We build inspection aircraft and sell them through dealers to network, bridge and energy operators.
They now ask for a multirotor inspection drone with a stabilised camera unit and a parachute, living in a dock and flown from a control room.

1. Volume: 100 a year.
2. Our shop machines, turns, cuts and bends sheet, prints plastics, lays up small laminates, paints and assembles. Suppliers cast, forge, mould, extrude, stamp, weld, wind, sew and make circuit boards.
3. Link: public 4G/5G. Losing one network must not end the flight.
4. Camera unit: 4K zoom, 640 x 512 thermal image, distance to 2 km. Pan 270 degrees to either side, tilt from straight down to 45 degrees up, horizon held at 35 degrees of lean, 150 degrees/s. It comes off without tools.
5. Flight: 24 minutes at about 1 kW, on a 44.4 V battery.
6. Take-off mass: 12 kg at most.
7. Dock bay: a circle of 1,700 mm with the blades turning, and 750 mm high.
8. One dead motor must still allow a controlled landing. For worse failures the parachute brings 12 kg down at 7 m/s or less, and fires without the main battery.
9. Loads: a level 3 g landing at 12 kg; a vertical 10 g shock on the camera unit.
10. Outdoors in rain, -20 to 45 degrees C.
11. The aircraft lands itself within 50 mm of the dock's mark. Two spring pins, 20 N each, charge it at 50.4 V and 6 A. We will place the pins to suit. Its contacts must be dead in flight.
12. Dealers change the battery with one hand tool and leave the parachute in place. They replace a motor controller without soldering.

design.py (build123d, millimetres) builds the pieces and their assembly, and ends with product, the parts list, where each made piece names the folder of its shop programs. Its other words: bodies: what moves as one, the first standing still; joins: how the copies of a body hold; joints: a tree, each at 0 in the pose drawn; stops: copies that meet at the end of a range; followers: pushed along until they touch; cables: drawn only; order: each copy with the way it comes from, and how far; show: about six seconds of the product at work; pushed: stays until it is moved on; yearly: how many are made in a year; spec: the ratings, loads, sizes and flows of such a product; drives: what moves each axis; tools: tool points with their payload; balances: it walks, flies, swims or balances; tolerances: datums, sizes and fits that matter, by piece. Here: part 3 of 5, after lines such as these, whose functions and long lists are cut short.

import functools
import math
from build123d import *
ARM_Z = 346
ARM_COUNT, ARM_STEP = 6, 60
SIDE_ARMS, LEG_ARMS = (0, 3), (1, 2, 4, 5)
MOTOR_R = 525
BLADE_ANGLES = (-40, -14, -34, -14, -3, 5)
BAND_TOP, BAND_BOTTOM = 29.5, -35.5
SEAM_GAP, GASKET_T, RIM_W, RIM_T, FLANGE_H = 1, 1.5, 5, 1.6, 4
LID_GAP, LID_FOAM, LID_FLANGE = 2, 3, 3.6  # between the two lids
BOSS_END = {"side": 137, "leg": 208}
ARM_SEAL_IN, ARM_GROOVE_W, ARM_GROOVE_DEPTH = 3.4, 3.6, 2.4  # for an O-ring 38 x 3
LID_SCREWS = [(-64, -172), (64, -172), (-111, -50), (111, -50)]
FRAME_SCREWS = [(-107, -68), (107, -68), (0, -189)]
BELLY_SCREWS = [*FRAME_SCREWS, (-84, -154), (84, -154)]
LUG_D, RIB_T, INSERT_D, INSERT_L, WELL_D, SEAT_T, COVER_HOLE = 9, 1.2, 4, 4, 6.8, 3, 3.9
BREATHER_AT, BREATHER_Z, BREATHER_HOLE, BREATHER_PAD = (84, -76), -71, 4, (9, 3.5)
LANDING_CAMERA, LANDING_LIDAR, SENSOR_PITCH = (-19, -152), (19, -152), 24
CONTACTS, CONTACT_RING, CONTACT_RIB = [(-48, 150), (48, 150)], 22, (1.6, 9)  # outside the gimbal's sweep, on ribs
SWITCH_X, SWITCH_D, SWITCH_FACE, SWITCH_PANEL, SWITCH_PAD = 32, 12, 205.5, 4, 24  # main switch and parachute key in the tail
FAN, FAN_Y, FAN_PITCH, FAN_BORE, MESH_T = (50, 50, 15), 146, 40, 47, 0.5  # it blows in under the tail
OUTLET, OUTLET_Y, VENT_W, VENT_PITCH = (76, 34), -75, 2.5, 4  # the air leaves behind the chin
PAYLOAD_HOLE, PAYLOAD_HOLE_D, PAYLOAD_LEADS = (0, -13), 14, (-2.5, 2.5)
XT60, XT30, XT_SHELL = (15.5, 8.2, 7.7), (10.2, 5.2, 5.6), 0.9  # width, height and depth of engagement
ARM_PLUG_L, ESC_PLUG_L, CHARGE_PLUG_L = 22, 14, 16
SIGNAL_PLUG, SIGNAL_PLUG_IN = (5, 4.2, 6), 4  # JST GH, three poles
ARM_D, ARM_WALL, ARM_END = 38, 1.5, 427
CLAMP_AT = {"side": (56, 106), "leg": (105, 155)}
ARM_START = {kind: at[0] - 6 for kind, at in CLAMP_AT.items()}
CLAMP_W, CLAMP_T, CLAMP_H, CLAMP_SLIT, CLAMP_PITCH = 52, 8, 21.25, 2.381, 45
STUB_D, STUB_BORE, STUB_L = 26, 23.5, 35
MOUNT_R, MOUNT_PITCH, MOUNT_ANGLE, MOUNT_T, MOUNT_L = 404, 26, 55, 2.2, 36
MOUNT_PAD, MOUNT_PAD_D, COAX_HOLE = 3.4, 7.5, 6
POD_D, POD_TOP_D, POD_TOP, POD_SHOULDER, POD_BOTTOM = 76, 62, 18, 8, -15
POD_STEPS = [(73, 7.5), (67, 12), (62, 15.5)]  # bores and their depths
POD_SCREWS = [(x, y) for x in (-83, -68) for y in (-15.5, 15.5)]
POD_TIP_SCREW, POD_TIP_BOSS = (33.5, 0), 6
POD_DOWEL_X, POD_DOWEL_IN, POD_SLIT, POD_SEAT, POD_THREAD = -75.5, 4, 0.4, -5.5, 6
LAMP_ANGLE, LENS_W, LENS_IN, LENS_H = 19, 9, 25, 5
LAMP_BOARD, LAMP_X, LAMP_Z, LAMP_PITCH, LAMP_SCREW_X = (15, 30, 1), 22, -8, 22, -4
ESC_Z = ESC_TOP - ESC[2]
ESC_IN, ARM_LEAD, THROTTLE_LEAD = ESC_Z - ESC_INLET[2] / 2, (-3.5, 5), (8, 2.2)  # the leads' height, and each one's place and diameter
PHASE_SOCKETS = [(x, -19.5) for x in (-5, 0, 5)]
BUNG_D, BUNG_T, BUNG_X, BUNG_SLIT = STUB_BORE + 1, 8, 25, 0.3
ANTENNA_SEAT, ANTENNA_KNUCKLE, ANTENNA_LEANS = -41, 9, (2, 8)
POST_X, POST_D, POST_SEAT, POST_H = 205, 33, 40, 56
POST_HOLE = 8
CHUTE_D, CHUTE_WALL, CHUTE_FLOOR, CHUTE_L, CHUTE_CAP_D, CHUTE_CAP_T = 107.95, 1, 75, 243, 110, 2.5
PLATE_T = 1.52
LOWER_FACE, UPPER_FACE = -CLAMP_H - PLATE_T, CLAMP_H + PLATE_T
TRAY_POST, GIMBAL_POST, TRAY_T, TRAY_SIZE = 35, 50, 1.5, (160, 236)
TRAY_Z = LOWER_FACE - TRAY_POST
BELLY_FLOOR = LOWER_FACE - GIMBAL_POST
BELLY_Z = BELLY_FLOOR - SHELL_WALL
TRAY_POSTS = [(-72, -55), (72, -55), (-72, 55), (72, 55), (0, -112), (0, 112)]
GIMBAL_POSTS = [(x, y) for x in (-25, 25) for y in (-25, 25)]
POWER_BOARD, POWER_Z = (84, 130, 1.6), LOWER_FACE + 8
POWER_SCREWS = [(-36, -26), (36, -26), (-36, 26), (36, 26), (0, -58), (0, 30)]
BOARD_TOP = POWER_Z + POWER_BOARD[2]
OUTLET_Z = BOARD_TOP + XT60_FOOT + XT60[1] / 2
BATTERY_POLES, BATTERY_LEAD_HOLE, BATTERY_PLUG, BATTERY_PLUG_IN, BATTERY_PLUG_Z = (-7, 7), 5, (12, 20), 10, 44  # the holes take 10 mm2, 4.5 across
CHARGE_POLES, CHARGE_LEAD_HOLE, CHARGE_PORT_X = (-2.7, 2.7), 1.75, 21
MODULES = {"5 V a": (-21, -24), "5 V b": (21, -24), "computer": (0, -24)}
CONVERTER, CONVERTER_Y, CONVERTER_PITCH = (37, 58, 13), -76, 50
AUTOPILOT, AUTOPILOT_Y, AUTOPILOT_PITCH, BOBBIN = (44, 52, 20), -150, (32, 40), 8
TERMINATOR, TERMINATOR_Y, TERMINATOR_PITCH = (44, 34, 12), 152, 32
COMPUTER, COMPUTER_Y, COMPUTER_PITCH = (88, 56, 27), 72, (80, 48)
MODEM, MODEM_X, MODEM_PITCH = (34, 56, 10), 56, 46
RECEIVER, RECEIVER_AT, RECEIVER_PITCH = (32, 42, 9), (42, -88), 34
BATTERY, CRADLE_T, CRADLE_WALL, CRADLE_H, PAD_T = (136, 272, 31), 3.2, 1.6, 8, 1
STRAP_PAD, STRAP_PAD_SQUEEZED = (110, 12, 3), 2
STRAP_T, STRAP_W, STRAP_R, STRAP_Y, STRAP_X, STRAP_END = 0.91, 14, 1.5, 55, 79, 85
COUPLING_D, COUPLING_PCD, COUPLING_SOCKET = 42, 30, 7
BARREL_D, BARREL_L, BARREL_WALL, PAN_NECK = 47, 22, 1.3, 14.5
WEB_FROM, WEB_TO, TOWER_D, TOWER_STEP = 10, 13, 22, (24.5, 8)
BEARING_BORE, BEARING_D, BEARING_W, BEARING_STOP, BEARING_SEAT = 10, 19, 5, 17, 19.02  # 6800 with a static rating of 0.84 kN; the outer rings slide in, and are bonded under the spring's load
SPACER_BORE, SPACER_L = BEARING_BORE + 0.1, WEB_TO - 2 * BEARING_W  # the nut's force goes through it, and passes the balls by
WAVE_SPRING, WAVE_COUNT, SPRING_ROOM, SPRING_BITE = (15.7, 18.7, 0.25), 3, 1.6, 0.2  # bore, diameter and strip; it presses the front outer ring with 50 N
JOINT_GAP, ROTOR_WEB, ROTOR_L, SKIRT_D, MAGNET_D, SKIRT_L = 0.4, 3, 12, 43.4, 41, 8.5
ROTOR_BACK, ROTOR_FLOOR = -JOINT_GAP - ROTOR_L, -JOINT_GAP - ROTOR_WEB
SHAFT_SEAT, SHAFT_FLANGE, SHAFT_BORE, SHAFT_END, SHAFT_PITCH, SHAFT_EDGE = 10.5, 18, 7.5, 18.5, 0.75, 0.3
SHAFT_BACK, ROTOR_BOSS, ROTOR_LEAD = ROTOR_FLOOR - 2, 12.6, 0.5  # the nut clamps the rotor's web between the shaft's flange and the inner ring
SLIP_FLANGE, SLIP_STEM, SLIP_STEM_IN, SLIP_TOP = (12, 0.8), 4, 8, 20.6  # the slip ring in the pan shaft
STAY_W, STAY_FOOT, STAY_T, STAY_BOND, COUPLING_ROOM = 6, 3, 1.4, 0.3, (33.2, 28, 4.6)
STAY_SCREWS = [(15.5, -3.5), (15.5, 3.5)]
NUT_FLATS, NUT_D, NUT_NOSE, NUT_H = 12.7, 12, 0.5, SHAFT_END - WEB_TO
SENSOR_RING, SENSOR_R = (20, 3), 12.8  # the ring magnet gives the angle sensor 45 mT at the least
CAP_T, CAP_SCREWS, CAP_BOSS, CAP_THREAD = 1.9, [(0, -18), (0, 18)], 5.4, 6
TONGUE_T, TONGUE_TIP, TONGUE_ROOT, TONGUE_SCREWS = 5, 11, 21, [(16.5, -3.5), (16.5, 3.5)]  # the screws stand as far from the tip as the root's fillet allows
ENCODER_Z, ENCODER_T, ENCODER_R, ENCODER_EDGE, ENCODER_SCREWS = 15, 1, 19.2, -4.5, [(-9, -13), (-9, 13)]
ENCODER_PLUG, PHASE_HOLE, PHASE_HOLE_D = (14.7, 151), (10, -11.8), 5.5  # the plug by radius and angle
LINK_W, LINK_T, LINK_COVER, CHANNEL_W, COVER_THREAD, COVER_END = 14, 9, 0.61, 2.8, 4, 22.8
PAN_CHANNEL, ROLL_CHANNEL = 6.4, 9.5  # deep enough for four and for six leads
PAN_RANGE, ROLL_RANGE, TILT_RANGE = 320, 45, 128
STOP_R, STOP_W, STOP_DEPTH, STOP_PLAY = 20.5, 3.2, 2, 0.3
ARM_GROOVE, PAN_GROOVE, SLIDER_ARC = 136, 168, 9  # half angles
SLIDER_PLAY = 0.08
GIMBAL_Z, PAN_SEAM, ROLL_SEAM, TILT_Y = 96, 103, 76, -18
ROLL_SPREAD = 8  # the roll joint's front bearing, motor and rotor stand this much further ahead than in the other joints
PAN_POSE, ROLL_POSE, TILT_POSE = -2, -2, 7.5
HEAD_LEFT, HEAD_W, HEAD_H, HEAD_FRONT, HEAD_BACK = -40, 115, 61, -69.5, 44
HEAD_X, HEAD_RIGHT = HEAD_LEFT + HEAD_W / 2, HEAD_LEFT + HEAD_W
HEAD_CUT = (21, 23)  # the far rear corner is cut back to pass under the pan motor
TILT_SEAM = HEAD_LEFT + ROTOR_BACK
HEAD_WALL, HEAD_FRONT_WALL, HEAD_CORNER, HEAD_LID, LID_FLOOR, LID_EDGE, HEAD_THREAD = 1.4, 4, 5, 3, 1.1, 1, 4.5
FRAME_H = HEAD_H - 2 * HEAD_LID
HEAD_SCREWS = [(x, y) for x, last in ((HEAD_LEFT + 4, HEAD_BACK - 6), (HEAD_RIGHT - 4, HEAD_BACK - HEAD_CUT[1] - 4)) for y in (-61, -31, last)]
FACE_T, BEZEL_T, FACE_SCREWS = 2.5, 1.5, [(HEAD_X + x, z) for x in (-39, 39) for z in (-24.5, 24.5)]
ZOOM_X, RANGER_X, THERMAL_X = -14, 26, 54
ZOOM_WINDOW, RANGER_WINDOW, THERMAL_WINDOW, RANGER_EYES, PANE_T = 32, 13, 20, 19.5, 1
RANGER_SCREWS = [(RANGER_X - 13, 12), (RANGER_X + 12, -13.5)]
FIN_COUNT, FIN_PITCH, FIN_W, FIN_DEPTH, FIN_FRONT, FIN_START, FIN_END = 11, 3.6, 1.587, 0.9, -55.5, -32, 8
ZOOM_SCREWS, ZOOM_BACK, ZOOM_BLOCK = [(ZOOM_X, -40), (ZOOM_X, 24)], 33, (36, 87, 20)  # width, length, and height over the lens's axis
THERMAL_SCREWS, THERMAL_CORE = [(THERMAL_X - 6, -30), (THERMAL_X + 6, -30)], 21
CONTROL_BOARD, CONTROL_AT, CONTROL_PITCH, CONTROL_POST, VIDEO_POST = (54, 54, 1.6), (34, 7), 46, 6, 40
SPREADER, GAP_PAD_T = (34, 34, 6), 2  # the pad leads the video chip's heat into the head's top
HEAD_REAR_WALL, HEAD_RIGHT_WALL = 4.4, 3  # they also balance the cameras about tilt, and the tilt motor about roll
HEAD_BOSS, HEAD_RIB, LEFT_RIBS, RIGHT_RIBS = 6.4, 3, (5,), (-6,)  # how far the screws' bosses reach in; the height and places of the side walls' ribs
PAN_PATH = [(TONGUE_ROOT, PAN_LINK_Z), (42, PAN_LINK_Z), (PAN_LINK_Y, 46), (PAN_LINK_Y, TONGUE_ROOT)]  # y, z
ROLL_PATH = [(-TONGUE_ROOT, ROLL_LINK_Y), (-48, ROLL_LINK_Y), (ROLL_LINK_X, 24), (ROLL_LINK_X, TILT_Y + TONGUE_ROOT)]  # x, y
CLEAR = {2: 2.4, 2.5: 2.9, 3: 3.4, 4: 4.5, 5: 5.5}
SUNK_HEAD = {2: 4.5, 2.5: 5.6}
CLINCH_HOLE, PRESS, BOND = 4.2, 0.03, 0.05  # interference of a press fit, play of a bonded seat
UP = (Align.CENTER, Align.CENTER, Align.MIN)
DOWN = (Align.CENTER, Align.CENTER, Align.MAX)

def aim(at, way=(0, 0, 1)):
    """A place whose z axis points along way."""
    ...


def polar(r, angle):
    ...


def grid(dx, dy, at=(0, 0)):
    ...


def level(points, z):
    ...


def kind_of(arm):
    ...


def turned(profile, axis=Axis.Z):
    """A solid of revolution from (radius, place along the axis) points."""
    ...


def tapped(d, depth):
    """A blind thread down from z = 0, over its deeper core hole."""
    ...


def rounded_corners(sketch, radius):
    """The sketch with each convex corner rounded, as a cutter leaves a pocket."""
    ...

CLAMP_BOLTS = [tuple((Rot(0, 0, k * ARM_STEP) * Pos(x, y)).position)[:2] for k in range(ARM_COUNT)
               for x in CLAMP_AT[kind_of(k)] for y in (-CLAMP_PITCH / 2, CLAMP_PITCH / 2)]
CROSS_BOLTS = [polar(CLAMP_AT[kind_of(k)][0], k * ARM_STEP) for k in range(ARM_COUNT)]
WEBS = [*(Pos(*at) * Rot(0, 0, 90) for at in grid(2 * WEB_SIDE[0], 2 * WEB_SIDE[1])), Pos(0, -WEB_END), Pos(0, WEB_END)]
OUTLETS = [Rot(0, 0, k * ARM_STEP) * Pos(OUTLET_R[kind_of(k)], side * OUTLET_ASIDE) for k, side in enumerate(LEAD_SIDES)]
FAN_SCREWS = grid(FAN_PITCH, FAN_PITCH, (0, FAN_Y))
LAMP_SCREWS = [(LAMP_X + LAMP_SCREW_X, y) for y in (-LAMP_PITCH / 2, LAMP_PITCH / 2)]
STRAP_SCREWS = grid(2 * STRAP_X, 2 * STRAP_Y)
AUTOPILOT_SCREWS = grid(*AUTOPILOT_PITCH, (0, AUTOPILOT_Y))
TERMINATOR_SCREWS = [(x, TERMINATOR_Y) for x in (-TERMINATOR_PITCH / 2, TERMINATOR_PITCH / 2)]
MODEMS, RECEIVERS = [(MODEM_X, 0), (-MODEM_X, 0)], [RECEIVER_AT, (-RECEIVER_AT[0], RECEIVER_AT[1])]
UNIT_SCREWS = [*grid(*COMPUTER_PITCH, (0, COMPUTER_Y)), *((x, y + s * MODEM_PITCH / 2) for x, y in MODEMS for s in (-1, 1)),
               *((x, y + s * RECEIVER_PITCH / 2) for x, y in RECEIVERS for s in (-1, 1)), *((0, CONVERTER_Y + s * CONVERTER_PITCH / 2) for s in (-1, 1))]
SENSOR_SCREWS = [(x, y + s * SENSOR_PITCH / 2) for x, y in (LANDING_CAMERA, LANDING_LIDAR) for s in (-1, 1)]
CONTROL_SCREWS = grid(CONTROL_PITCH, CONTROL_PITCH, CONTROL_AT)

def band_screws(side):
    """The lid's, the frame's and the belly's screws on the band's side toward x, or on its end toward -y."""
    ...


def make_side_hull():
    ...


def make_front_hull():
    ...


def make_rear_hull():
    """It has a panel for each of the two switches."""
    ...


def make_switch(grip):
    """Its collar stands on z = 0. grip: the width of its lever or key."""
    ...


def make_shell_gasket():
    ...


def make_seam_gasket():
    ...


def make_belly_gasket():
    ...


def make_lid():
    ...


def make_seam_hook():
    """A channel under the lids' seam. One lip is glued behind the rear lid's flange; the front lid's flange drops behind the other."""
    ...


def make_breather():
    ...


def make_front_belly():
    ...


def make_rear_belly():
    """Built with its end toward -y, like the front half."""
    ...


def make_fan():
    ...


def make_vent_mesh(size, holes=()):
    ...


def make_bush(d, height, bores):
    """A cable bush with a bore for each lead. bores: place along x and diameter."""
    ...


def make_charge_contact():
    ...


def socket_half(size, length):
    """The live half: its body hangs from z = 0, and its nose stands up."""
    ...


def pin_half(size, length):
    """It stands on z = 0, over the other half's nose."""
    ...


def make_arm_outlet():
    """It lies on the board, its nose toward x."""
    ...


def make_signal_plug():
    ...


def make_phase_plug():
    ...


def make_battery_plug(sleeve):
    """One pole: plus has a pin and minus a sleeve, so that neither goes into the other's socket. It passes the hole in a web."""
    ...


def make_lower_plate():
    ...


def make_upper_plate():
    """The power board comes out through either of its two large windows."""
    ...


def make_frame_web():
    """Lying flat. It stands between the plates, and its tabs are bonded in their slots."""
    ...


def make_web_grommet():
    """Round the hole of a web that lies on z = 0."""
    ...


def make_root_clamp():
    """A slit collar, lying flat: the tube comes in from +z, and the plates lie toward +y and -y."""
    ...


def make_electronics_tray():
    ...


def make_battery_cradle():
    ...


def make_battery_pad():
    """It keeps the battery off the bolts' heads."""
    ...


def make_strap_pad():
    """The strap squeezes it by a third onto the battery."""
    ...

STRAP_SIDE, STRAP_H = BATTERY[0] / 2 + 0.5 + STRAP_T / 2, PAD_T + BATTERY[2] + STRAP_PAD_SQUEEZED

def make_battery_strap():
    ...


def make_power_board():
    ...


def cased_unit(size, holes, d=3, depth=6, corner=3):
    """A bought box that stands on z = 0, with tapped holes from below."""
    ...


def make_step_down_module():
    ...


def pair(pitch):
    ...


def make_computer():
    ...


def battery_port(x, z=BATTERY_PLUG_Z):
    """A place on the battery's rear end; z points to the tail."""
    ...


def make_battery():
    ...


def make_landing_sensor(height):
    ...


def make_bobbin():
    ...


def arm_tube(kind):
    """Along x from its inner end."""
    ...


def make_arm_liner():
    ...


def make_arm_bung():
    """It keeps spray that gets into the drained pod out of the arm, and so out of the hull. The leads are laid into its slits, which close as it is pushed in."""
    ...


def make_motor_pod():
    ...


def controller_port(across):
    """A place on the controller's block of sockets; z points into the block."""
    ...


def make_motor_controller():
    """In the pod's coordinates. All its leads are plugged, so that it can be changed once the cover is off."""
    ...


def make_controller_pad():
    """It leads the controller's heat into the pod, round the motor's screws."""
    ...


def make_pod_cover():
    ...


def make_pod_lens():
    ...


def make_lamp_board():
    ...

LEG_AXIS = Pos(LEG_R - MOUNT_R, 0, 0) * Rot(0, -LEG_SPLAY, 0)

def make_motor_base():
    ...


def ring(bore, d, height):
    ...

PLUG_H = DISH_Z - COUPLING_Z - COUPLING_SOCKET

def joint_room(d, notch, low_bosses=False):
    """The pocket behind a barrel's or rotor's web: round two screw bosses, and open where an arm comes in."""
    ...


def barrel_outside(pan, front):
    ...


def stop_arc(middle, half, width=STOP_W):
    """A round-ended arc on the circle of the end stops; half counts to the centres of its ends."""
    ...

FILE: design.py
def barrel(pan, front=0):
    """front: the height of its open end, where the front bearing sits."""
    seat, d = BEARING_SEAT / 2, COUPLING_D if pan else BARREL_D
    with BuildPart() as housing:
        add(turned([*barrel_outside(pan, front), (seat, BARREL_L), (seat, WEB_TO - BEARING_W), (BEARING_STOP / 2, WEB_TO - BEARING_W),
                    (BEARING_STOP / 2, front + BEARING_W + SPRING_ROOM), (seat, front + BEARING_W + SPRING_ROOM), (seat, front)]))
        add(turned([(TOWER_D / 2, front), (BARREL_D / 2 - BARREL_WALL, front), (BARREL_D / 2 - BARREL_WALL, WEB_FROM), (TOWER_STEP[0] / 2, WEB_FROM),
                    (TOWER_STEP[0] / 2, front + TOWER_STEP[1]), (TOWER_D / 2, front + TOWER_STEP[1])]), mode=Mode.SUBTRACT)
        extrude(stop_arc(180, PAN_GROOVE if pan else ARM_GROOVE).moved(Pos(0, 0, WEB_FROM)), amount=STOP_DEPTH, dir=(0, 0, 1), mode=Mode.SUBTRACT)
        extrude(joint_room(d, not pan).moved(Pos(0, 0, ENCODER_Z)), amount=BARREL_L, mode=Mode.SUBTRACT)
        extrude(joint_room(d, not pan, True).moved(Pos(0, 0, WEB_TO)), amount=ENCODER_Z - WEB_TO, mode=Mode.SUBTRACT)
        with Locations(*level(CAP_SCREWS, BARREL_L)):
            add(tapped(2.5, CAP_THREAD), mode=Mode.SUBTRACT)
        with BuildSketch(Plane.XY.offset(WEB_FROM)):
            with Locations(*ENCODER_SCREWS):
                Circle(1)
            with Locations(PHASE_HOLE):
                Circle(PHASE_HOLE_D / 2)
            with Locations(*(STAY_SCREWS if pan else TONGUE_SCREWS)):
                Circle(1.25)
        extrude(amount=ENCODER_Z - WEB_FROM, mode=Mode.SUBTRACT)
    return housing.part


def make_pan_barrel():
    return barrel(True)


def make_arm_barrel():
    return barrel(False)


def make_roll_barrel():
    """Its bearings stand further apart, to carry the head through a shock."""
    return barrel(False, -ROLL_SPREAD)


ROTOR_OUTSIDE = [(SKIRT_D / 2, -JOINT_GAP), (BARREL_D / 2, -JOINT_GAP), (BARREL_D / 2, ROTOR_BACK)]
ROTOR_INSIDE = [(MAGNET_D / 2, 1.5), (MAGNET_D / 2 - 1, 1.5), (MAGNET_D / 2 - 1, 0)]
ROTOR_HUB = [(SHAFT_SEAT / 2 + ROTOR_LEAD, ROTOR_BACK), (SHAFT_SEAT / 2 + ROTOR_LEAD, ROTOR_FLOOR), (SHAFT_SEAT / 2, ROTOR_FLOOR + ROTOR_LEAD), (SHAFT_SEAT / 2, 0)]
ROTOR_RELIEF = (ROTOR_BOSS, MAGNET_D - 2)
PAN_LUG_TOP, ARM_LUG_TOP = WEB_FROM - STOP_PLAY, WEB_FROM + STOP_DEPTH - STOP_PLAY
SLIDER_T = WEB_FROM + STOP_DEPTH - SKIRT_L - STOP_PLAY


def rotor(notch, lug_top, lug, mode):
    """The skirt runs on to lug_top where the arc lug, by its mode, leaves it."""
    with BuildPart() as hub:
        add(turned([(SKIRT_D / 2, SKIRT_L), *ROTOR_OUTSIDE, *ROTOR_HUB, *reversed(ROTOR_INSIDE), (MAGNET_D / 2, SKIRT_L)]))
        with Locations((0, 0, -JOINT_GAP)):  # only the boss bears on the bearing
            add(ring(*ROTOR_RELIEF, JOINT_GAP), mode=Mode.SUBTRACT)
        with BuildSketch(Plane.XY.offset(SKIRT_L)):
            Circle(SKIRT_D / 2)
            Circle(MAGNET_D / 2, mode=Mode.SUBTRACT)
            add(lug, mode=mode)
        extrude(amount=lug_top - SKIRT_L)
        extrude(joint_room(BARREL_D, notch).moved(Pos(0, 0, ROTOR_FLOOR)), amount=-ROTOR_L, mode=Mode.SUBTRACT)
        with Locations(*[aim((x, y, ROTOR_BACK), (0, 0, -1)) for x, y in CAP_SCREWS]):
            add(tapped(2.5, CAP_THREAD), mode=Mode.SUBTRACT)
        if notch:
            with Locations(*level(TONGUE_SCREWS, ROTOR_FLOOR)):
                Cylinder(1.25, ROTOR_WEB, align=UP, mode=Mode.SUBTRACT)
    return hub.part


def make_pan_rotor():
    return rotor(True, PAN_LUG_TOP, stop_arc(180, PAN_RANGE - PAN_GROOVE + 2 * SLIDER_ARC), Mode.SUBTRACT)


def make_roll_rotor():
    return rotor(True, ARM_LUG_TOP + ROLL_SPREAD, stop_arc(-90, ARM_GROOVE - ROLL_RANGE), Mode.INTERSECT)


def make_tilt_rotor():
    return rotor(False, ARM_LUG_TOP, stop_arc(180, ARM_GROOVE - TILT_RANGE), Mode.INTERSECT)


def make_stop_slider():
    """It runs in the pan barrel's groove, on the rotor's rim."""
    with BuildPart() as slider:
        extrude(stop_arc(180, SLIDER_ARC + math.degrees(SLIDER_PLAY / 2 / STOP_R), STOP_W - SLIDER_PLAY), amount=SLIDER_T, dir=(0, 0, 1))
    return slider.part


SHAFT_OUTSIDE = [(BEARING_BORE / 2, -0.3), ((SHAFT_SEAT + PRESS) / 2, -0.8),
                 ((SHAFT_SEAT + PRESS) / 2, ROTOR_FLOOR), (SHAFT_FLANGE / 2, ROTOR_FLOOR), (SHAFT_FLANGE / 2, SHAFT_BACK)]


def hollow_shaft(end):
    """Its seat centres the rotor, and ends short of the bearing. Both ends of the bore are chamfered for the harness."""
    with BuildPart() as shaft:
        add(turned([(SHAFT_BORE / 2, end), (BEARING_BORE / 2 - 0.4, end), (BEARING_BORE / 2, end - 0.4), *SHAFT_OUTSIDE, (SHAFT_BORE / 2, SHAFT_BACK)]))
        chamfer(shaft.edges().filter_by(GeomType.CIRCLE).group_by(SortBy.RADIUS)[0], SHAFT_EDGE)
    return shaft.part


def make_hollow_shaft():
    return hollow_shaft(SHAFT_END)


def make_roll_shaft():
    return hollow_shaft(SHAFT_END + ROLL_SPREAD)


def make_bearing_spacer():
    return ring(SPACER_BORE, NUT_D, SPACER_L)


def make_roll_spacer():
    return ring(SPACER_BORE, NUT_D, SPACER_L + ROLL_SPREAD)


def make_wave_spring():
    """Between z = 0 and SPRING_ROOM, drawn into both its seats."""
    bore, d, strip = WAVE_SPRING
    angles = range(0, 360, 15)
    heights = [(SPRING_ROOM - strip) / 2 + ((SPRING_ROOM - strip) / 2 + SPRING_BITE) * polar(1, WAVE_COUNT * a)[0] for a in angles]
    rims = [Edge.make_spline([Vector(*polar(r, a), z) for a, z in zip(angles, heights)], periodic=True, parameters=list(range(len(angles) + 1))) for r in (bore / 2, d / 2)]
    with BuildPart() as spring:
        add(Solid.extrude(Face.make_surface_from_curves(*rims), (0, 0, strip)))
    return spring.part


def make_slip_ring_case():
    """It is bonded in the pan shaft, and turns with it."""
    flange, thickness = SLIP_FLANGE
    with BuildPart() as case:
        with Locations((0, 0, SHAFT_BACK)):
            Cylinder(flange / 2, thickness, align=DOWN)
            Cylinder((SHAFT_BORE - BOND) / 2, SHAFT_END - SHAFT_BACK, align=UP)
        with Locations((0, 0, SHAFT_END)):
            Cylinder((SLIP_STEM + BOND) / 2, SLIP_STEM_IN, align=DOWN, mode=Mode.SUBTRACT)
    return case.part


def make_slip_ring_stem():
    with BuildPart() as stem:
        with Locations((0, 0, SLIP_TOP)):
            Cylinder(SLIP_STEM / 2, SLIP_TOP - SHAFT_END + SLIP_STEM_IN, align=DOWN)
    return stem.part


def make_slip_ring_stay():
    """It reaches over the encoder's magnet and keeps the slip ring's stem still; a soft bond takes up the stem's run-out."""
    riser = SENSOR_RING[0] / 2 + 0.8
    with BuildPart() as stay:
        with BuildSketch(Plane.XY.offset(WEB_TO)):
            with Locations((riser, 0)):
                Rectangle(COUPLING_D, LINK_W - 1, align=(Align.MIN, Align.CENTER))
            Circle(COUPLING_D / 2 - BARREL_WALL - 0.3, mode=Mode.INTERSECT)
            with Locations(*STAY_SCREWS):
                Circle(CLEAR[2.5] / 2, mode=Mode.SUBTRACT)
        extrude(amount=STAY_FOOT)
        with Locations((riser, 0, WEB_TO)):
            Box(STAY_T, STAY_W, SLIP_TOP - WEB_TO, align=(Align.MIN, Align.CENTER, Align.MIN))
        with BuildSketch(Plane.XY.offset(SLIP_TOP)):
            Rectangle(riser, STAY_W, align=(Align.MIN, Align.CENTER))
            Circle(SLIP_STEM)
            Circle((SLIP_STEM + STAY_BOND) / 2, mode=Mode.SUBTRACT)
        extrude(amount=-STAY_T)
    return stay.part

def make_shaft_nut():
    """Its nose bears on the inner ring with 2 kN, and its neck centres the encoder's magnet."""
    with BuildPart() as nut:
        with BuildSketch(Plane.XY.offset(NUT_NOSE)):
            RegularPolygon(NUT_FLATS / 2, 6, major_radius=False)
        extrude(amount=NUT_H - NUT_NOSE - SENSOR_RING[1])
        Cylinder(NUT_D / 2 - BOND / 2, NUT_H, align=UP)
        Cylinder(BEARING_BORE / 2, NUT_H, align=UP, mode=Mode.SUBTRACT)
    return nut.part


def make_joint_cap():
    with BuildPart() as cap:
        Cylinder(BARREL_D / 2, CAP_T, align=UP)
        with Locations(*level(CAP_SCREWS, CAP_T)):
            CounterSinkHole(CLEAR[2.5] / 2, SUNK_HEAD[2.5] / 2, counter_sink_angle=90)
    return cap.part


def encoder_outline():
    with BuildSketch() as outline:
        Circle(ENCODER_R)
        with Locations((ENCODER_EDGE, 0)):
            Rectangle(40, 40, align=(Align.MIN, Align.CENTER), mode=Mode.SUBTRACT)
        Circle(SENSOR_RING[0] / 2 + 0.4, mode=Mode.SUBTRACT)
    return outline.sketch


def make_encoder_board():
    with BuildPart() as board:
        with BuildSketch():
            add(encoder_outline())
            with Locations(*ENCODER_SCREWS):
                Circle(1.1, mode=Mode.SUBTRACT)
        extrude(amount=ENCODER_T)
    return board.part


def beside(path, offsets):
    """The corners of a bent line, each moved to its left by an offset."""
    points = [Vector(*p) for p in path]
    ways = [(b - a).normalized() for a, b in zip(points, points[1:])]
    normals = [Vector(-w.Y, w.X) for w in ways]
    mitres = [normals[0], *[(a + b) / (1 + a.dot(b)) for a, b in zip(normals, normals[1:])], normals[-1]]
    return [tuple(p + m * offset)[:2] for p, m, offset in zip(points, mitres, offsets)]


def band(path, width, outer, inner):
    """A strip of that width along a bent centre line, its bends rounded outside and inside."""
    left, right = (beside(path, [side * width / 2] * len(path)) for side in (1, -1))
    with BuildSketch() as strip:
        Polygon(*right, *reversed(left), align=None)
        for corners, radius in ((left, outer), (right, inner)):
            fillet([v for v in strip.vertices() if any((Vector(v) - Vector(*c)).length < 0.01 for c in corners[1:-1])], radius)
    return strip.sketch


def link_outline(path):
    return band(path, LINK_T, 3, 3.4)


def link_holes(path):
    """The places of a link's four screws, on the faces of its tongues; z points to the screw's head."""
    places = []
    for end, inner, side in ((path[0], path[1], 1), (path[-1], path[-2], 1)):
        way = (Vector(*end) - Vector(*inner)).normalized()
        head = Vector(-way.Y, way.X) * side
        places += [aim(Vector(*end) + way * (TONGUE_ROOT - r) + head * (TONGUE_T - LINK_T / 2) + Vector(0, 0, z), head) for r, z in TONGUE_SCREWS]
    return places


def run_on(path, by):
    """The path, made longer at both ends."""
    longer = lambda end, inner: tuple(Vector(*end) + (Vector(*end) - Vector(*inner)).normalized() * by)[:2]
    return [longer(path[0], path[1]), *path[1:-1], longer(path[-1], path[-2])]


def on_leg(path, leg, share_of_length, aside):
    """A place beside one straight leg of a path; its x axis runs along the leg."""
    start, run = Vector(*path[leg]), Vector(*path[leg + 1]) - Vector(*path[leg])
    return Pos(start + run * share_of_length) * Rot(0, 0, math.degrees(math.atan2(run.Y, run.X))) * Pos(0, aside)


def cover_screws(path):
    """On each leg they stand on the side that the channel leaves free."""
    return [tuple(on_leg(path, *place).position)[:2] for place in ((0, 0.5, 2), (1, 0.2, 2.2), (1, 0.8, -2.2), (2, 0.5, -2))]


def link(path, depth):
    """A gimbal arm, lying flat: a bent bar with a tongue at each end and a channel for the harness in its upper side."""
    roots = []
    with BuildPart() as arm:
        with BuildSketch(Plane.XY.offset(-LINK_W / 2)) as outline:
            add(link_outline(path))
            for end, inner in ((path[0], path[1]), (path[-1], path[-2])):
                root = Pos(*end) * Rot(0, 0, math.degrees(math.atan2(end[1] - inner[1], end[0] - inner[0]))) * Pos(0, -LINK_T / 2)
                roots.append((root * Pos(0, TONGUE_T)).position)
                with Locations(root):
                    Rectangle(TONGUE_ROOT - TONGUE_TIP, TONGUE_T, align=Align.MIN)
            fillet([v for v in outline.vertices() if any((Vector(v) - root).length < 0.01 for root in roots)], 2.1)
        extrude(amount=LINK_W - LINK_COVER)
        extrude(channel_outline(path).moved(Pos(0, 0, LINK_W / 2)), amount=-depth - LINK_COVER, mode=Mode.SUBTRACT)
        with Locations(*level(cover_screws(path), LINK_W / 2 - LINK_COVER)):
            add(tapped(2, COVER_THREAD), mode=Mode.SUBTRACT)
        with Locations(*link_holes(path)):
            Cylinder(CLEAR[2.5] / 2, TONGUE_T, align=DOWN, mode=Mode.SUBTRACT)
    return arm.part


def channel_path(path):
    """It crosses the arm, so that it comes out over the tongue at either end."""
    shift = TONGUE_T + (CHANNEL_W - LINK_T) / 2
    return beside(path, (-shift, -shift, shift, shift))


def channel_outline(path):
    return band(run_on(channel_path(path), 5), CHANNEL_W, 4 + CHANNEL_W, 4)


def link_cover(path):
    """It ends just outside the barrels, so that it comes off with the arm in place."""
    with BuildPart() as cover:
        extrude(link_outline(run_on(path, TONGUE_ROOT - COVER_END)), amount=LINK_COVER)
        with Locations(*cover_screws(path)):
            Cylinder(CLEAR[2] / 2, LINK_COVER, align=UP, mode=Mode.SUBTRACT)
    return cover.part


PAN_FLAT = PAN_PATH
ROLL_FLAT = [(-x, y) for x, y in ROLL_PATH]
ARM_SCREW = on_leg(PAN_FLAT, 1, 0.12, -LINK_T / 2) * Pos(0, 0, -2) * Rot(90, 0, 0)


def make_pan_arm():
    with BuildPart() as arm:
        add(link(PAN_FLAT, PAN_CHANNEL))
        with Locations(ARM_SCREW):
            add(tapped(2, COVER_THREAD + 0.5), mode=Mode.SUBTRACT)
    return arm.part


def make_roll_arm():
    return link(ROLL_FLAT, ROLL_CHANNEL)


def make_pan_arm_cover():
    return link_cover(PAN_FLAT)


def make_roll_arm_cover():
    return link_cover(ROLL_FLAT)


# ======== Camera head: from the point where pan and roll cross ========

def head_outline():
    with BuildSketch() as outline:
        Polygon((HEAD_LEFT, HEAD_FRONT), (HEAD_RIGHT, HEAD_FRONT), (HEAD_RIGHT, HEAD_BACK - HEAD_CUT[1]), (HEAD_RIGHT - HEAD_CUT[0], HEAD_BACK), (HEAD_LEFT, HEAD_BACK), align=None)
        fillet([v for v in outline.vertices() if v.Y > 0], HEAD_CORNER)
    return outline.sketch


def head_room():
    """The inside of the head, round the bosses of the lid screws and the ribs of the side walls."""
    front, back, crest, slope = HEAD_FRONT + HEAD_FRONT_WALL, HEAD_BACK - HEAD_REAR_WALL, 1.5, HEAD_CUT[1] / HEAD_CUT[0]

    def side(screws, ribs, wall):
        """A side wall from front to back: how far in, and where."""
        ridge = lambda y, reach: [(wall, y - crest - reach + wall), (reach, y - crest), (reach, y + crest), (wall, y + crest + reach - wall)]
        first, middle, last = (ridge(y, HEAD_BOSS) for x, y in screws)
        return [(HEAD_BOSS, front), *first[2:], *middle, *(corner for y in ribs for corner in ridge(y, wall + HEAD_RIB)), *last[:2]]

    *left, (_, last_boss) = side(HEAD_SCREWS[:3], LEFT_RIBS, HEAD_WALL)
    right = side(HEAD_SCREWS[3:], RIGHT_RIBS, HEAD_RIGHT_WALL)
    cut_start, cut_end = HEAD_RIGHT - HEAD_BOSS, HEAD_RIGHT - HEAD_CUT[0] - HEAD_WALL / 2 + (HEAD_REAR_WALL - HEAD_WALL) / slope
    with BuildSketch() as room:
        Polygon(*[(HEAD_RIGHT - x, y) for x, y in right], (cut_start, back - (cut_start - cut_end) * slope), (cut_end, back),
                (HEAD_LEFT + HEAD_BOSS + back - last_boss, back), *[(HEAD_LEFT + x, y) for x, y in reversed(left)], align=None)
    return rounded_corners(room.sketch, 4.9)


HEAD_WINDOW, HARNESS_HOLE, DRIVER_HOLE = (HEAD_W - 16, 42), 12, 5
DRIVER_HOLES = [aim((HEAD_RIGHT, TILT_Y + y, z), (1, 0, 0)) for y, z in CAP_SCREWS]  # in line with the screws into the tilt rotor


def make_head_frame():
    with BuildPart() as frame:
        extrude(head_outline(), amount=FRAME_H / 2, both=True)
        extrude(head_room(), amount=FRAME_H / 2, both=True, mode=Mode.SUBTRACT)
        with BuildSketch(Plane.XZ.offset(-HEAD_FRONT)):
            with Locations((HEAD_X, 0)):
                RectangleRounded(*HEAD_WINDOW, 5)
        extrude(amount=-HEAD_FRONT_WALL - 4, mode=Mode.SUBTRACT)
        with Locations(*[aim((x, HEAD_FRONT, z), (0, -1, 0)) for x, z in FACE_SCREWS]):
            Cylinder(1, HEAD_FRONT_WALL + 0.5, align=DOWN, mode=Mode.SUBTRACT)
        with Locations(*[aim((x, y, way * FRAME_H / 2), (0, 0, way)) for x, y in HEAD_SCREWS for way in (-1, 1)]):
            add(tapped(2, HEAD_THREAD), mode=Mode.SUBTRACT)
        with BuildSketch(Plane.YZ.shift_origin((0, TILT_Y, 0)).offset(HEAD_LEFT)):
            Circle(HARNESS_HOLE / 2)
            with Locations(*CAP_SCREWS):
                Circle(CLEAR[2.5] / 2)
        extrude(amount=HEAD_WALL + 1, mode=Mode.SUBTRACT)
        with Locations(*DRIVER_HOLES):
            Cylinder(DRIVER_HOLE / 2, HEAD_RIGHT_WALL + 1, align=DOWN, mode=Mode.SUBTRACT)
    return frame.part


def make_driver_plug():
    with BuildPart() as plug:
        Cylinder(DRIVER_HOLE / 2 + 1, 0.6, align=UP)
        Cylinder(DRIVER_HOLE / 2, HEAD_RIGHT_WALL + 1, align=DOWN)
    return plug.part


def upside_down(sketch):
    """An outline of the head, as the floor has it when it lies outside up."""
    return Sketch(sketch.rotate(Axis((HEAD_X, 0, 0), (0, 1, 0)), 180).faces())


def head_lid(outline, room, screws, pad):
    """A lid with its inside on z = 0; pads stay under the screws."""
    with BuildPart() as lid:
        extrude(outline, amount=HEAD_LID, dir=(0, 0, 1))
        chamfer([e for e in lid.edges().group_by(Axis.Z)[-1] if e.center().Y > HEAD_FRONT + 1], LID_EDGE)
        with BuildSketch():
            add(room)
            add(pad, mode=Mode.SUBTRACT)
        extrude(amount=HEAD_LID - LID_FLOOR, mode=Mode.SUBTRACT)
        with Locations(*level(screws, HEAD_LID)):
            CounterSinkHole(CLEAR[2] / 2, SUNK_HEAD[2] / 2, counter_sink_angle=90)
    return lid.part


FINS = [FIN_FRONT + k * FIN_PITCH for k in range(FIN_COUNT)]


def make_head_top():
    with BuildSketch() as pad:
        with Locations(((HEAD_LEFT + FIN_END) / 2 - 5, HEAD_FRONT + 20)):
            RectangleRounded(FIN_END - HEAD_LEFT + 16, 2 * (FINS[-1] - HEAD_FRONT - 17), 3)
    with BuildPart() as lid:
        add(head_lid(head_outline(), head_room(), HEAD_SCREWS, pad.sketch))
        with BuildSketch(Plane.XY.offset(HEAD_LID)):  # cooling grooves
            with Locations(*[((FIN_START + FIN_END) / 2, y) for y in FINS]):
                SlotOverall(FIN_END - FIN_START, FIN_W)
        extrude(amount=-FIN_DEPTH, mode=Mode.SUBTRACT)
    return lid.part


FLOOR_SCREWS = [*ZOOM_SCREWS, *THERMAL_SCREWS, *CONTROL_SCREWS]
FLOOR_HOLES = [(2 * HEAD_X - x, y) for x, y in FLOOR_SCREWS + HEAD_SCREWS]


def make_head_floor():
    """Built upside down."""
    with BuildSketch() as pads:
        with Locations(*FLOOR_HOLES[:len(FLOOR_SCREWS)]):
            Circle(3.5)
        with Locations(Pos(*FLOOR_HOLES[len(FLOOR_SCREWS) - 1]) * Rot(0, 0, 135)):  # the last one runs into the cut corner
            Rectangle(7, 7, align=(Align.MIN, Align.CENTER))
    with BuildPart() as lid:
        add(head_lid(upside_down(head_outline()), upside_down(head_room()), FLOOR_HOLES, pads.sketch))
    return lid.part


RANGER_PANES = [(RANGER_X, -RANGER_EYES / 2), (RANGER_X, RANGER_EYES / 2)]
PANES = [((ZOOM_X, 0), ZOOM_WINDOW), ((THERMAL_X, 0), THERMAL_WINDOW), *[(at, RANGER_WINDOW) for at in RANGER_PANES]]
PANE_Z, FACE_EDGE = 1, 1.2


def make_head_face():
    """Lying on its back: y is the head's height."""
    top = FACE_T + BEZEL_T
    with BuildPart() as face:
        with BuildSketch():
            with Locations((HEAD_X, 0)):
                RectangleRounded(HEAD_W, HEAD_H, 3)
        extrude(amount=FACE_T)
        chamfer(face.edges().group_by(Axis.Z)[-1], FACE_EDGE)
        with BuildSketch():
            lean = math.degrees(math.asin((20 - 17.5) / (THERMAL_X - ZOOM_X)))
            ends = [(Vector(x, 0), r) for x, r in ((ZOOM_X, 20), (THERMAL_X, 17.5))]
            for centre, r in ends:
                with Locations(centre):
                    Circle(r)
            Polygon(*[c + Vector(*polar(r, lean - 90)) for c, r in ends], *[c + Vector(*polar(r, 90 - lean)) for c, r in reversed(ends)], align=None)
        extrude(amount=top)
        with BuildSketch(Plane.XY.offset(top)):
            with Locations((RANGER_X, 0)):
                SlotCenterToCenter(RANGER_EYES, RANGER_WINDOW + 2.5, rotation=90)
            with Locations((THERMAL_X, 0)):
                Circle(14.5)
        extrude(amount=-BEZEL_T, mode=Mode.SUBTRACT)
        for at, d in PANES:
            with Locations((*at, PANE_Z)):
                Cylinder(d / 2 + 0.1, top, align=UP, mode=Mode.SUBTRACT)
                Cylinder(d / 2 - 1.2, PANE_Z, align=DOWN, mode=Mode.SUBTRACT)
        with Locations(*level(FACE_SCREWS, FACE_T), *level(RANGER_SCREWS, top)):
            CounterSinkHole(CLEAR[2] / 2, SUNK_HEAD[2] / 2, counter_sink_angle=90)
    return face.part


def make_pane(d):
    with BuildPart() as pane:
        Cylinder(d / 2, PANE_T, align=UP)
    return pane.part


def make_zoom_camera():
    with BuildPart() as camera:
        with Locations((ZOOM_X, ZOOM_BACK, -FRAME_H / 2)):
            Box(*ZOOM_BLOCK[:2], FRAME_H / 2 + ZOOM_BLOCK[2], align=(Align.CENTER, Align.MAX, Align.MIN))
        chamfer(camera.edges().filter_by(Axis.Y).group_by(Axis.Z)[-1], 5)
        with Locations(aim((ZOOM_X, HEAD_FRONT + 0.5, 0), (0, 1, 0))):
            add(turned([(0, 1), (9, 1), (9, 2), (12, 2), (14, 0), (16.5, 0), (16.5, 16), (0, 16)]))
        with Locations(*level(ZOOM_SCREWS, -FRAME_H / 2)):
            Cylinder(1, 5, align=UP, mode=Mode.SUBTRACT)
    return camera.part


def make_thermal_camera():
    with BuildPart() as camera:
        with Locations((THERMAL_X, THERMAL_SCREWS[0][1], 0)):
            Box(THERMAL_CORE, 16, THERMAL_CORE)
        with Locations(aim((THERMAL_X, HEAD_FRONT + 0.5, 0), (0, 1, 0))):
            add(turned([(0, 0), (11.5, 0), (11.5, 18), (9, 22), (9, 32), (0, 32)]))
        with Locations(*level(THERMAL_SCREWS, -THERMAL_CORE / 2)):
            Cylinder(1, 6, align=UP, mode=Mode.SUBTRACT)
    return camera.part


def make_thermal_pedestal():
    with BuildPart() as pedestal:
        with BuildSketch():
            SlotOverall(19, 7)
            with Locations(*[(x - THERMAL_X, 0) for x, y in THERMAL_SCREWS]):
                Circle(CLEAR[2] / 2, mode=Mode.SUBTRACT)
        extrude(amount=(FRAME_H - THERMAL_CORE) / 2)
    return pedestal.part


def make_rangefinder():
    """On the back of the head's face, in that piece's coordinates"""
    with BuildPart() as finder:
        with BuildSketch():
            with Locations((RANGER_X, 0)):
                SlotCenterToCenter(RANGER_EYES, 18, rotation=90)
        extrude(amount=-48)
        with BuildSketch():
            for x, y in RANGER_SCREWS:
                SlotCenterPoint(((x + RANGER_X) / 2, y), (x, y), 5)
            with Locations(*RANGER_SCREWS):
                Circle(1, mode=Mode.SUBTRACT)
        extrude(amount=-5)
    return finder.part


def make_control_board():
    with BuildPart() as board:
        with BuildSketch():
            RectangleRounded(*CONTROL_BOARD[:2], 3)
            with Locations(*grid(CONTROL_PITCH, CONTROL_PITCH)):
                Circle(1.1, mode=Mode.SUBTRACT)
        extrude(amount=CONTROL_BOARD[2])
    return board.part


def make_video_board():
    with BuildPart() as board:
        add(make_control_board())
        with Locations((0, 0, CONTROL_BOARD[2])):
            Box(*SPREADER, align=UP)
    return board.part


def make_gap_pad():
    with BuildPart() as pad:
        Box(*SPREADER[:2], GAP_PAD_T, align=UP)
    return pad.part


# ======== Standard parts ========

def make_screw(standard, d, length):
    head, high, key = {("ISO4762", 2): (3.8, 2, 1.5), ("ISO4762", 2.5): (4.5, 2.5, 2), ("ISO4762", 3): (5.5, 3, 2.5), ("ISO7380", 2.5): (4.7, 1.4, 1.5),
                       ("ISO7380", 3): (5.7, 1.65, 2), ("ISO7045", 2): (4, 1.6, 1.5), ("ISO10642", 2): (4.5, 0, 1.3), ("ISO10642", 2.5): (5.6, 0, 1.5), ("TAPPING", 2.2): (4.2, 1.8, 1.5)}[standard, d]
    r = head / 2
    top = {"ISO10642": [(d / 2, (d - head) / 2), (r, 0)],
           "ISO7380": [(d / 2, 0), (r, 0), (r, 0.15 * high), (0.8 * r, 0.65 * high), (0.42 * r, high)]}.get(standard, [(d / 2, 0), (r, 0), (r, 0.9 * high), (0.9 * r, high)])
    with BuildPart() as screw:
        add(turned([(0, -length), (0.38 * d, -length), (d / 2, 0.12 * d - length), *top, (0, high)]))
        with BuildSketch(Plane.XY.offset(high)):
            RegularPolygon(key / 2, 6, major_radius=False)
        extrude(amount=-0.4 * d, mode=Mode.SUBTRACT)
    return screw.part


def make_hexagon(flats, height, d, stud=0):
    """A nut or a standoff; with stud, its thread stands out below."""
    with BuildPart() as piece:
        with BuildSketch():
            RegularPolygon(flats / 2, 6, major_radius=False)
        extrude(amount=height)
        with Locations((0, 0, height)):
            Cylinder(d / 2, 6 if stud else height, align=DOWN, mode=Mode.SUBTRACT)
        if stud:
            Cylinder(d / 2, stud, align=DOWN)
    return piece.part


def make_lock_nut(d=3, flats=5.5, hexagon=2.4, height=4):
    with BuildPart() as nut:
        add(make_hexagon(flats, hexagon, d))
        add(ring(d, flats - 0.3, height))
    return nut.part


def make_insert():
    with BuildPart() as insert:
        Cylinder(INSERT_D / 2, INSERT_L, align=DOWN)
        Cylinder(1.5, INSERT_L, align=DOWN, mode=Mode.SUBTRACT)
    return insert.part


def make_clinch_nut():
    with BuildPart() as nut:
        Cylinder(3.15, 1.5, align=UP)
        Cylinder(CLINCH_HOLE / 2, 0.9, align=DOWN)
        Cylinder(1.5, 6, mode=Mode.SUBTRACT)
    return nut.part


def make_o_ring(bore, cord):
    with BuildPart() as seal:
        Torus((bore + cord) / 2, cord / 2)
    return seal.part


# ======== Places ========

AIR = Pos(0, 0, ARM_Z)
FLIP, HALF_TURN, ALONG_X = Rot(180, 0, 0), Rot(0, 0, 180), Rot(0, 90, 0)
HALVES = [AIR, AIR * HALF_TURN]
ARMS = [AIR * Rot(0, 0, k * ARM_STEP) for k in range(ARM_COUNT)]
PODS = [arm * Pos(MOTOR_R, 0, 0) for arm in ARMS]
MOTORS = [pod * Pos(0, 0, POD_TOP) for pod in PODS]
ROTORS = [motor * Rot(0, 0, angle - k * ARM_STEP) for k, (motor, angle) in enumerate(zip(MOTORS, BLADE_ANGLES))]
MOUNTS = [arm * Pos(MOUNT_R, 0, 0) for arm in ARMS]
LEGS = [MOUNTS[k] * LEG_AXIS for k in LEG_ARMS]
ANTENNAS = [MOUNTS[k] * Pos(0, 0, ANTENNA_SEAT) * FLIP for k in SIDE_ARMS]
POSTS = [half * Pos(POST_X, 0, POST_SEAT) for half in HALVES]
CHUTE = AIR * Pos(0, 0, CHUTE_FLOOR)
TRAY = AIR * Pos(0, 0, TRAY_Z)
BATTERY_Z = UPPER_FACE + CRADLE_T
UPRIGHT_WEBS = [AIR * web * Plane.XZ.location * Pos(0, 0, -PLATE_T / 2) for web in WEBS]
SWITCHES = [AIR * aim((x, SWITCH_FACE, 0), (0, 1, 0)) for x in (SWITCH_X, -SWITCH_X)]
BELLY_SEAM, LID_SEAM = (AIR * Pos(0, y, 0) * Plane.XZ.location for y in (GASKET_T - SEAM_GAP / 2, LID_GAP / 2))
ARM_PLUGS = [AIR * outlet * Pos(0, 0, OUTLET_Z) * Plane.YZ.location for outlet in OUTLETS]
COAX_D, TRIGGER_D, TRIGGER_ASIDE, PAYLOAD_LEAD_D = 2.5, 1.6, -2.6, 3

GIMBAL = Pos(0, 0, GIMBAL_Z)
PAN = GIMBAL * Rot(0, 0, PAN_POSE)
ROLL = PAN * Rot(0, ROLL_POSE, 0)
TILT = ROLL * Pos(0, TILT_Y, 0) * Rot(TILT_POSE, 0, 0) * Pos(0, -TILT_Y, 0)
PAN_JOINT = Plane((0, 0, PAN_SEAM), (0, 1, 0), (0, 0, 1)).location
ROLL_JOINT = Plane((0, ROLL_SEAM, 0), (0, 0, 1), (0, 1, 0)).location
TILT_JOINT = Plane((TILT_SEAM, TILT_Y, 0), (0, 1, 0), (-1, 0, 0)).location
BARRELS = [GIMBAL * PAN_JOINT, PAN * ROLL_JOINT, ROLL * TILT_JOINT]
HUBS = [PAN * PAN_JOINT, ROLL * ROLL_JOINT * Pos(0, 0, -ROLL_SPREAD) * Rot(0, 0, -90), TILT * TILT_JOINT]
FRONTS = [BARRELS[0], BARRELS[1] * Pos(0, 0, -ROLL_SPREAD), BARRELS[2]]  # for what sits at a barrel's open end
NUTS = [HUBS[0], HUBS[1] * Pos(0, 0, ROLL_SPREAD), HUBS[2]]  # for what sits at a shaft's far end
LINKS = [PAN * Plane.YZ.location, ROLL * Rot(0, 180, 0)]
CAPS = [HUBS[0] * Pos(0, 0, ROTOR_BACK) * FLIP, BARRELS[1] * Pos(0, 0, BARREL_L), HUBS[1] * Pos(0, 0, ROTOR_BACK) * FLIP, BARRELS[2] * Pos(0, 0, BARREL_L)]
COUPLING = BARRELS[0] * Pos(0, 0, BARREL_L)
SOCKET = COUPLING * Pos(0, 0, PLUG_H)
FACE = TILT * Pos(0, HEAD_FRONT, 0) * Rot(90, 0, 0)
CONTROL_Z = CONTROL_POST - FRAME_H / 2
VIDEO_Z = CONTROL_Z + CONTROL_BOARD[2] + VIDEO_POST


def on(frames, points, z=0, turn=Location()):
    """Places at each of the points, at height z, in each of the frames."""
    frames = frames if isinstance(frames, list) else [frames]
    return [frame * Pos(x, y, z) * turn for frame in frames for x, y in points]


def band_inserts(half, lid, frame, belly):
    return on(half, lid, BAND_TOP) + on(half, frame, LOWER_FACE) + on(half, belly, BAND_BOTTOM, FLIP)


def copies(piece, places):
    return [place * piece for place in places]


if __name__ == "__main__":
    button_3x6, button_3x8 = make_screw("ISO7380", 3, 6), make_screw("ISO7380", 3, 8)
    sunk_2x6, pan_2x4, clinch_nut, insert = make_screw("ISO10642", 2, 6), make_screw("ISO7045", 2, 4), make_clinch_nut(), make_insert()
    bearings = [place for front, hub, back, nut in zip(FRONTS, HUBS, BARRELS, NUTS) for place in ((front, hub, 0), (back, nut, WEB_TO - BEARING_W))]
    assembly = Compound(children=[
        AIR * Pos(0, 0, LOWER_FACE) * make_lower_plate(),  # Lower plate-1
        AIR * Pos(0, 0, CLAMP_H) * make_upper_plate(),  # Upper plate-1
        *copies(make_root_clamp(), [arm * Pos(x, 0, 0) * Plane.YZ.location for k, arm in enumerate(ARMS) for x in CLAMP_AT[kind_of(k)]]),  # Root clamp
        *copies(make_frame_web(), UPRIGHT_WEBS),  # Frame web
        *copies(make_web_grommet(), UPRIGHT_WEBS[-2:]),  # Web grommet
        *copies(make_screw("ISO4762", 3, 55), on(AIR, CLAMP_BOLTS + CROSS_BOLTS, UPPER_FACE)),  # Clamp bolt
        *copies(make_lock_nut(), on(AIR, CLAMP_BOLTS + CROSS_BOLTS, LOWER_FACE, FLIP)),  # Clamp nut
        HALVES[0] * make_front_hull(),  # Front hull-1
        HALVES[1] * make_rear_hull(),  # Rear hull-1
        *copies(make_side_hull(), HALVES),  # Side hull
        *copies(insert, [place for side in (False, True) for half in HALVES for place in band_inserts(half, *band_screws(side))]),  # Hull insert
        *copies(button_3x6, on(HALVES, FRAME_SCREWS, -CLAMP_H)),  # Hull screw
        SWITCHES[0] * make_switch(6),  # Main switch-1
        SWITCHES[1] * make_switch(14),  # Parachute key switch-1
        *copies(make_hexagon(14, 2, SWITCH_D), on(SWITCHES, [(0, 0)], -SWITCH_PANEL, FLIP)),  # Switch nut
        *copies(make_o_ring(38, 3), [arm * Pos(BOSS_END[kind_of(k)] - ARM_SEAL_IN, 0, 0) * ALONG_X for k, arm in enumerate(ARMS)]),  # Arm seal
        *copies(make_shell_gasket(), [half * Pos(0, 0, z) for z in (BAND_TOP, BAND_BOTTOM - GASKET_T) for half in HALVES]),  # Shell gasket
        *copies(make_lid(), HALVES),  # Lid
        AIR * make_seam_hook(),  # Seam hook-1
        LID_SEAM * make_seam_gasket(),  # Seam gasket-1
        *copies(button_3x8, on(HALVES, LID_SCREWS, BAND_TOP + SEAT_T)),  # Lid screw
        HALVES[0] * make_front_belly(),  # Front belly-1
        HALVES[1] * make_rear_belly(),  # Rear belly-1
        BELLY_SEAM * make_belly_gasket(),  # Belly gasket-1
        *copies(make_breather(), on(HALVES, [BREATHER_AT], BREATHER_Z)),  # Breather
        *copies(button_3x8, on(HALVES, BELLY_SCREWS, BAND_BOTTOM - SEAT_T, FLIP)),  # Belly screw
        AIR * Pos(0, FAN_Y, BELLY_FLOOR) * make_vent_mesh(FAN[:2], grid(FAN_PITCH, FAN_PITCH)),  # Fan mesh-1
        AIR * Pos(0, FAN_Y, BELLY_FLOOR + MESH_T) * make_fan(),  # Hull fan-1
        *copies(make_screw("ISO7380", 3, 25), on(AIR, FAN_SCREWS, BELLY_Z, FLIP)),  # Fan screw
        *copies(make_lock_nut(), on(AIR, FAN_SCREWS, BELLY_FLOOR + MESH_T + FAN[2])),  # Fan nut
        AIR * Pos(0, OUTLET_Y, BELLY_FLOOR) * make_vent_mesh([size + 6 for size in OUTLET]),  # Outlet mesh-1
        AIR * Pos(*PAYLOAD_HOLE, BELLY_Z - 1) * make_bush(PAYLOAD_HOLE_D, 4, [(x, PAYLOAD_LEAD_D) for x in PAYLOAD_LEADS]),  # Payload grommet-1
        *copies(make_charge_contact(), on(AIR, CONTACTS, BELLY_Z)),  # Charge contact
        *copies(make_hexagon(8, 4.7, 5), on(AIR, CONTACTS, BELLY_FLOOR)),  # Contact nut
        AIR * Pos(*LANDING_CAMERA, BELLY_FLOOR) * make_landing_sensor(18),  # Landing camera-1
        AIR * Pos(*LANDING_LIDAR, BELLY_FLOOR) * make_landing_sensor(22),  # Landing rangefinder-1
        *copies(make_screw("ISO7380", 2.5, 6), on(AIR, SENSOR_SCREWS, BELLY_Z, FLIP)),  # Sensor screw

        *copies(ring(3, CLINCH_HOLE, 8), on(AIR, POWER_SCREWS, LOWER_FACE)),  # Board standoff
        AIR * Pos(0, 0, POWER_Z) * make_power_board(),  # Power board-1
        *copies(make_arm_outlet(), [AIR * outlet * Pos(0, 0, BOARD_TOP) for outlet in OUTLETS]),  # Arm outlet
        *copies(make_step_down_module(), on(AIR, [MODULES["5 V a"], MODULES["5 V b"]], BOARD_TOP)),  # Avionics converter
        AIR * Pos(*MODULES["computer"], BOARD_TOP) * make_step_down_module(),  # Computer converter-1
        *copies(pin_half(XT60, ARM_PLUG_L), ARM_PLUGS),  # Arm plug
        *copies(button_3x6, on(AIR, POWER_SCREWS, BOARD_TOP)),  # Board screw
        AIR * Pos(0, AUTOPILOT_Y, BOBBIN - CLAMP_H) * cased_unit(AUTOPILOT, grid(*AUTOPILOT_PITCH)),  # Flight controller-1
        *copies(make_bobbin(), on(AIR, AUTOPILOT_SCREWS, -CLAMP_H)),  # Controller mount
        AIR * Pos(0, TERMINATOR_Y, -CLAMP_H) * cased_unit(TERMINATOR, [(x, 0) for x, y in TERMINATOR_SCREWS]),  # Termination unit-1
        *copies(button_3x6, on(AIR, AUTOPILOT_SCREWS + TERMINATOR_SCREWS, LOWER_FACE, FLIP)),  # Avionics screw
        *copies(make_hexagon(5.5, TRAY_POST, 3), on(TRAY, TRAY_POSTS)),  # Tray post
        *copies(make_hexagon(5.5, GIMBAL_POST, 3), on(AIR, GIMBAL_POSTS, BELLY_FLOOR)),  # Payload post
        *copies(button_3x6, on(AIR, TRAY_POSTS + GIMBAL_POSTS, -CLAMP_H)),  # Post screw
        TRAY * make_electronics_tray(),  # Electronics tray-1
        TRAY * Pos(0, COMPUTER_Y, 0) * make_computer(),  # Computer-1
        *copies(cased_unit(MODEM, pair(MODEM_PITCH)), on(TRAY, MODEMS)),  # Modem
        *copies(cased_unit(RECEIVER, pair(RECEIVER_PITCH)), on(TRAY, RECEIVERS)),  # Satellite receiver
        TRAY * Pos(0, CONVERTER_Y, 0) * cased_unit(CONVERTER, pair(CONVERTER_PITCH)),  # Payload converter-1
        *copies(button_3x6, on(TRAY, UNIT_SCREWS + TRAY_POSTS, -TRAY_T, FLIP)),  # Tray screw
        *copies(clinch_nut, on(AIR, STRAP_SCREWS, CLAMP_H, FLIP)),  # Strap nut
        AIR * Pos(0, 0, UPPER_FACE) * make_battery_cradle(),  # Battery cradle-1
        AIR * Pos(0, 0, BATTERY_Z) * make_battery_pad(),  # Battery pad-1
        AIR * Pos(0, 0, BATTERY_Z + PAD_T) * make_battery(),  # Battery-1
        AIR * battery_port(BATTERY_POLES[0]) * make_battery_plug(sleeve=True),  # Battery minus plug-1
        AIR * battery_port(BATTERY_POLES[1]) * make_battery_plug(sleeve=False),  # Battery plus plug-1
        AIR * battery_port(CHARGE_PORT_X) * Pos(0, 0, -XT30[2]) * pin_half(XT30, CHARGE_PLUG_L),  # Charge plug-1

        *copies(make_battery_strap(), on(AIR, pair(2 * STRAP_Y), BATTERY_Z)),  # Battery strap
        *copies(make_strap_pad(), on(AIR, pair(2 * STRAP_Y), BATTERY_Z + STRAP_H - STRAP_PAD[2])),  # Strap pad
        *copies(button_3x8, on(AIR, STRAP_SCREWS, BATTERY_Z + STRAP_T)),  # Strap screw

        *copies(arm_tube("side"), [ARMS[k] * Pos(ARM_START["side"], 0, 0) for k in SIDE_ARMS]),  # Side arm tube
        *copies(arm_tube("leg"), [ARMS[k] * Pos(ARM_START["leg"], 0, 0) for k in LEG_ARMS]),  # Leg arm tube
        *copies(make_arm_liner(), on(ARMS, [(ARM_END, 0)])),  # Arm liner
        *copies(make_arm_bung(), [arm * Pos(ARM_END + BUNG_X, 0, 0) * Rot(0, 90, 0) for arm in ARMS]),  # Arm bung
        *copies(make_bush(COAX_HOLE, 8, [(0, COAX_D)]), on(HALVES, [(MOUNT_R, 0)], -22)),  # Coax grommet
        HALVES[0] * Pos(POST_X, 0, 15) * make_bush(POST_HOLE, 8, [(0, COAX_D), (TRIGGER_ASIDE, TRIGGER_D)]),  # Trigger grommet-1
        HALVES[1] * Pos(POST_X, 0, 15) * make_bush(POST_HOLE, 8, [(0, COAX_D)]),  # Post grommet-1
        *copies(make_motor_pod(), PODS),  # Motor pod
        *copies(turned([(0, 0), (1.5, 0), (1.5, 6), (0, 6)]), on(PODS, [(POD_DOWEL_X, 0)], STUB_D / 2 - 2)),  # Pod dowel
        *copies(make_pod_cover(), PODS),  # Pod cover
        *copies(make_screw("ISO4762", 2.5, 10), on(PODS, POD_SCREWS, POD_SEAT, FLIP)),  # Pod screw
        *copies(make_screw("ISO4762", 2.5, 20), on(PODS, [POD_TIP_SCREW], POD_BOTTOM, FLIP)),  # Pod tip screw
        *copies(make_pod_lens(), [pod * Rot(0, 0, a) * Pos(0, 0, POD_BOTTOM) for pod in PODS for a in (-LAMP_ANGLE, LAMP_ANGLE)]),  # Pod lens
        *copies(make_lamp_board(), on(PODS, [(LAMP_X, 0)], LAMP_Z + 1, FLIP)),  # Lamp board
        *copies(make_screw("TAPPING", 2.2, 6.5), on(PODS, LAMP_SCREWS, LAMP_Z + 1)),  # Lamp screw
        *copies(make_motor_controller(), PODS),  # Motor controller
        *copies(socket_half(XT60, ESC_PLUG_L), [pod * controller_port(ARM_LEAD[0]) for pod in PODS]),  # Controller plug
        *copies(make_signal_plug(), [pod * controller_port(THROTTLE_LEAD[0]) * Pos(0, 0, SIGNAL_PLUG_IN) for pod in PODS]),  # Throttle plug
        *copies(make_phase_plug(), on(PODS, PHASE_SOCKETS, ESC_Z)),  # Phase plug
        *copies(make_controller_pad(), on(PODS, [(0, 0)], POD_STEPS[-1][1])),  # Controller pad
        *copies(make_motor_base(), MOTORS),  # Motor base
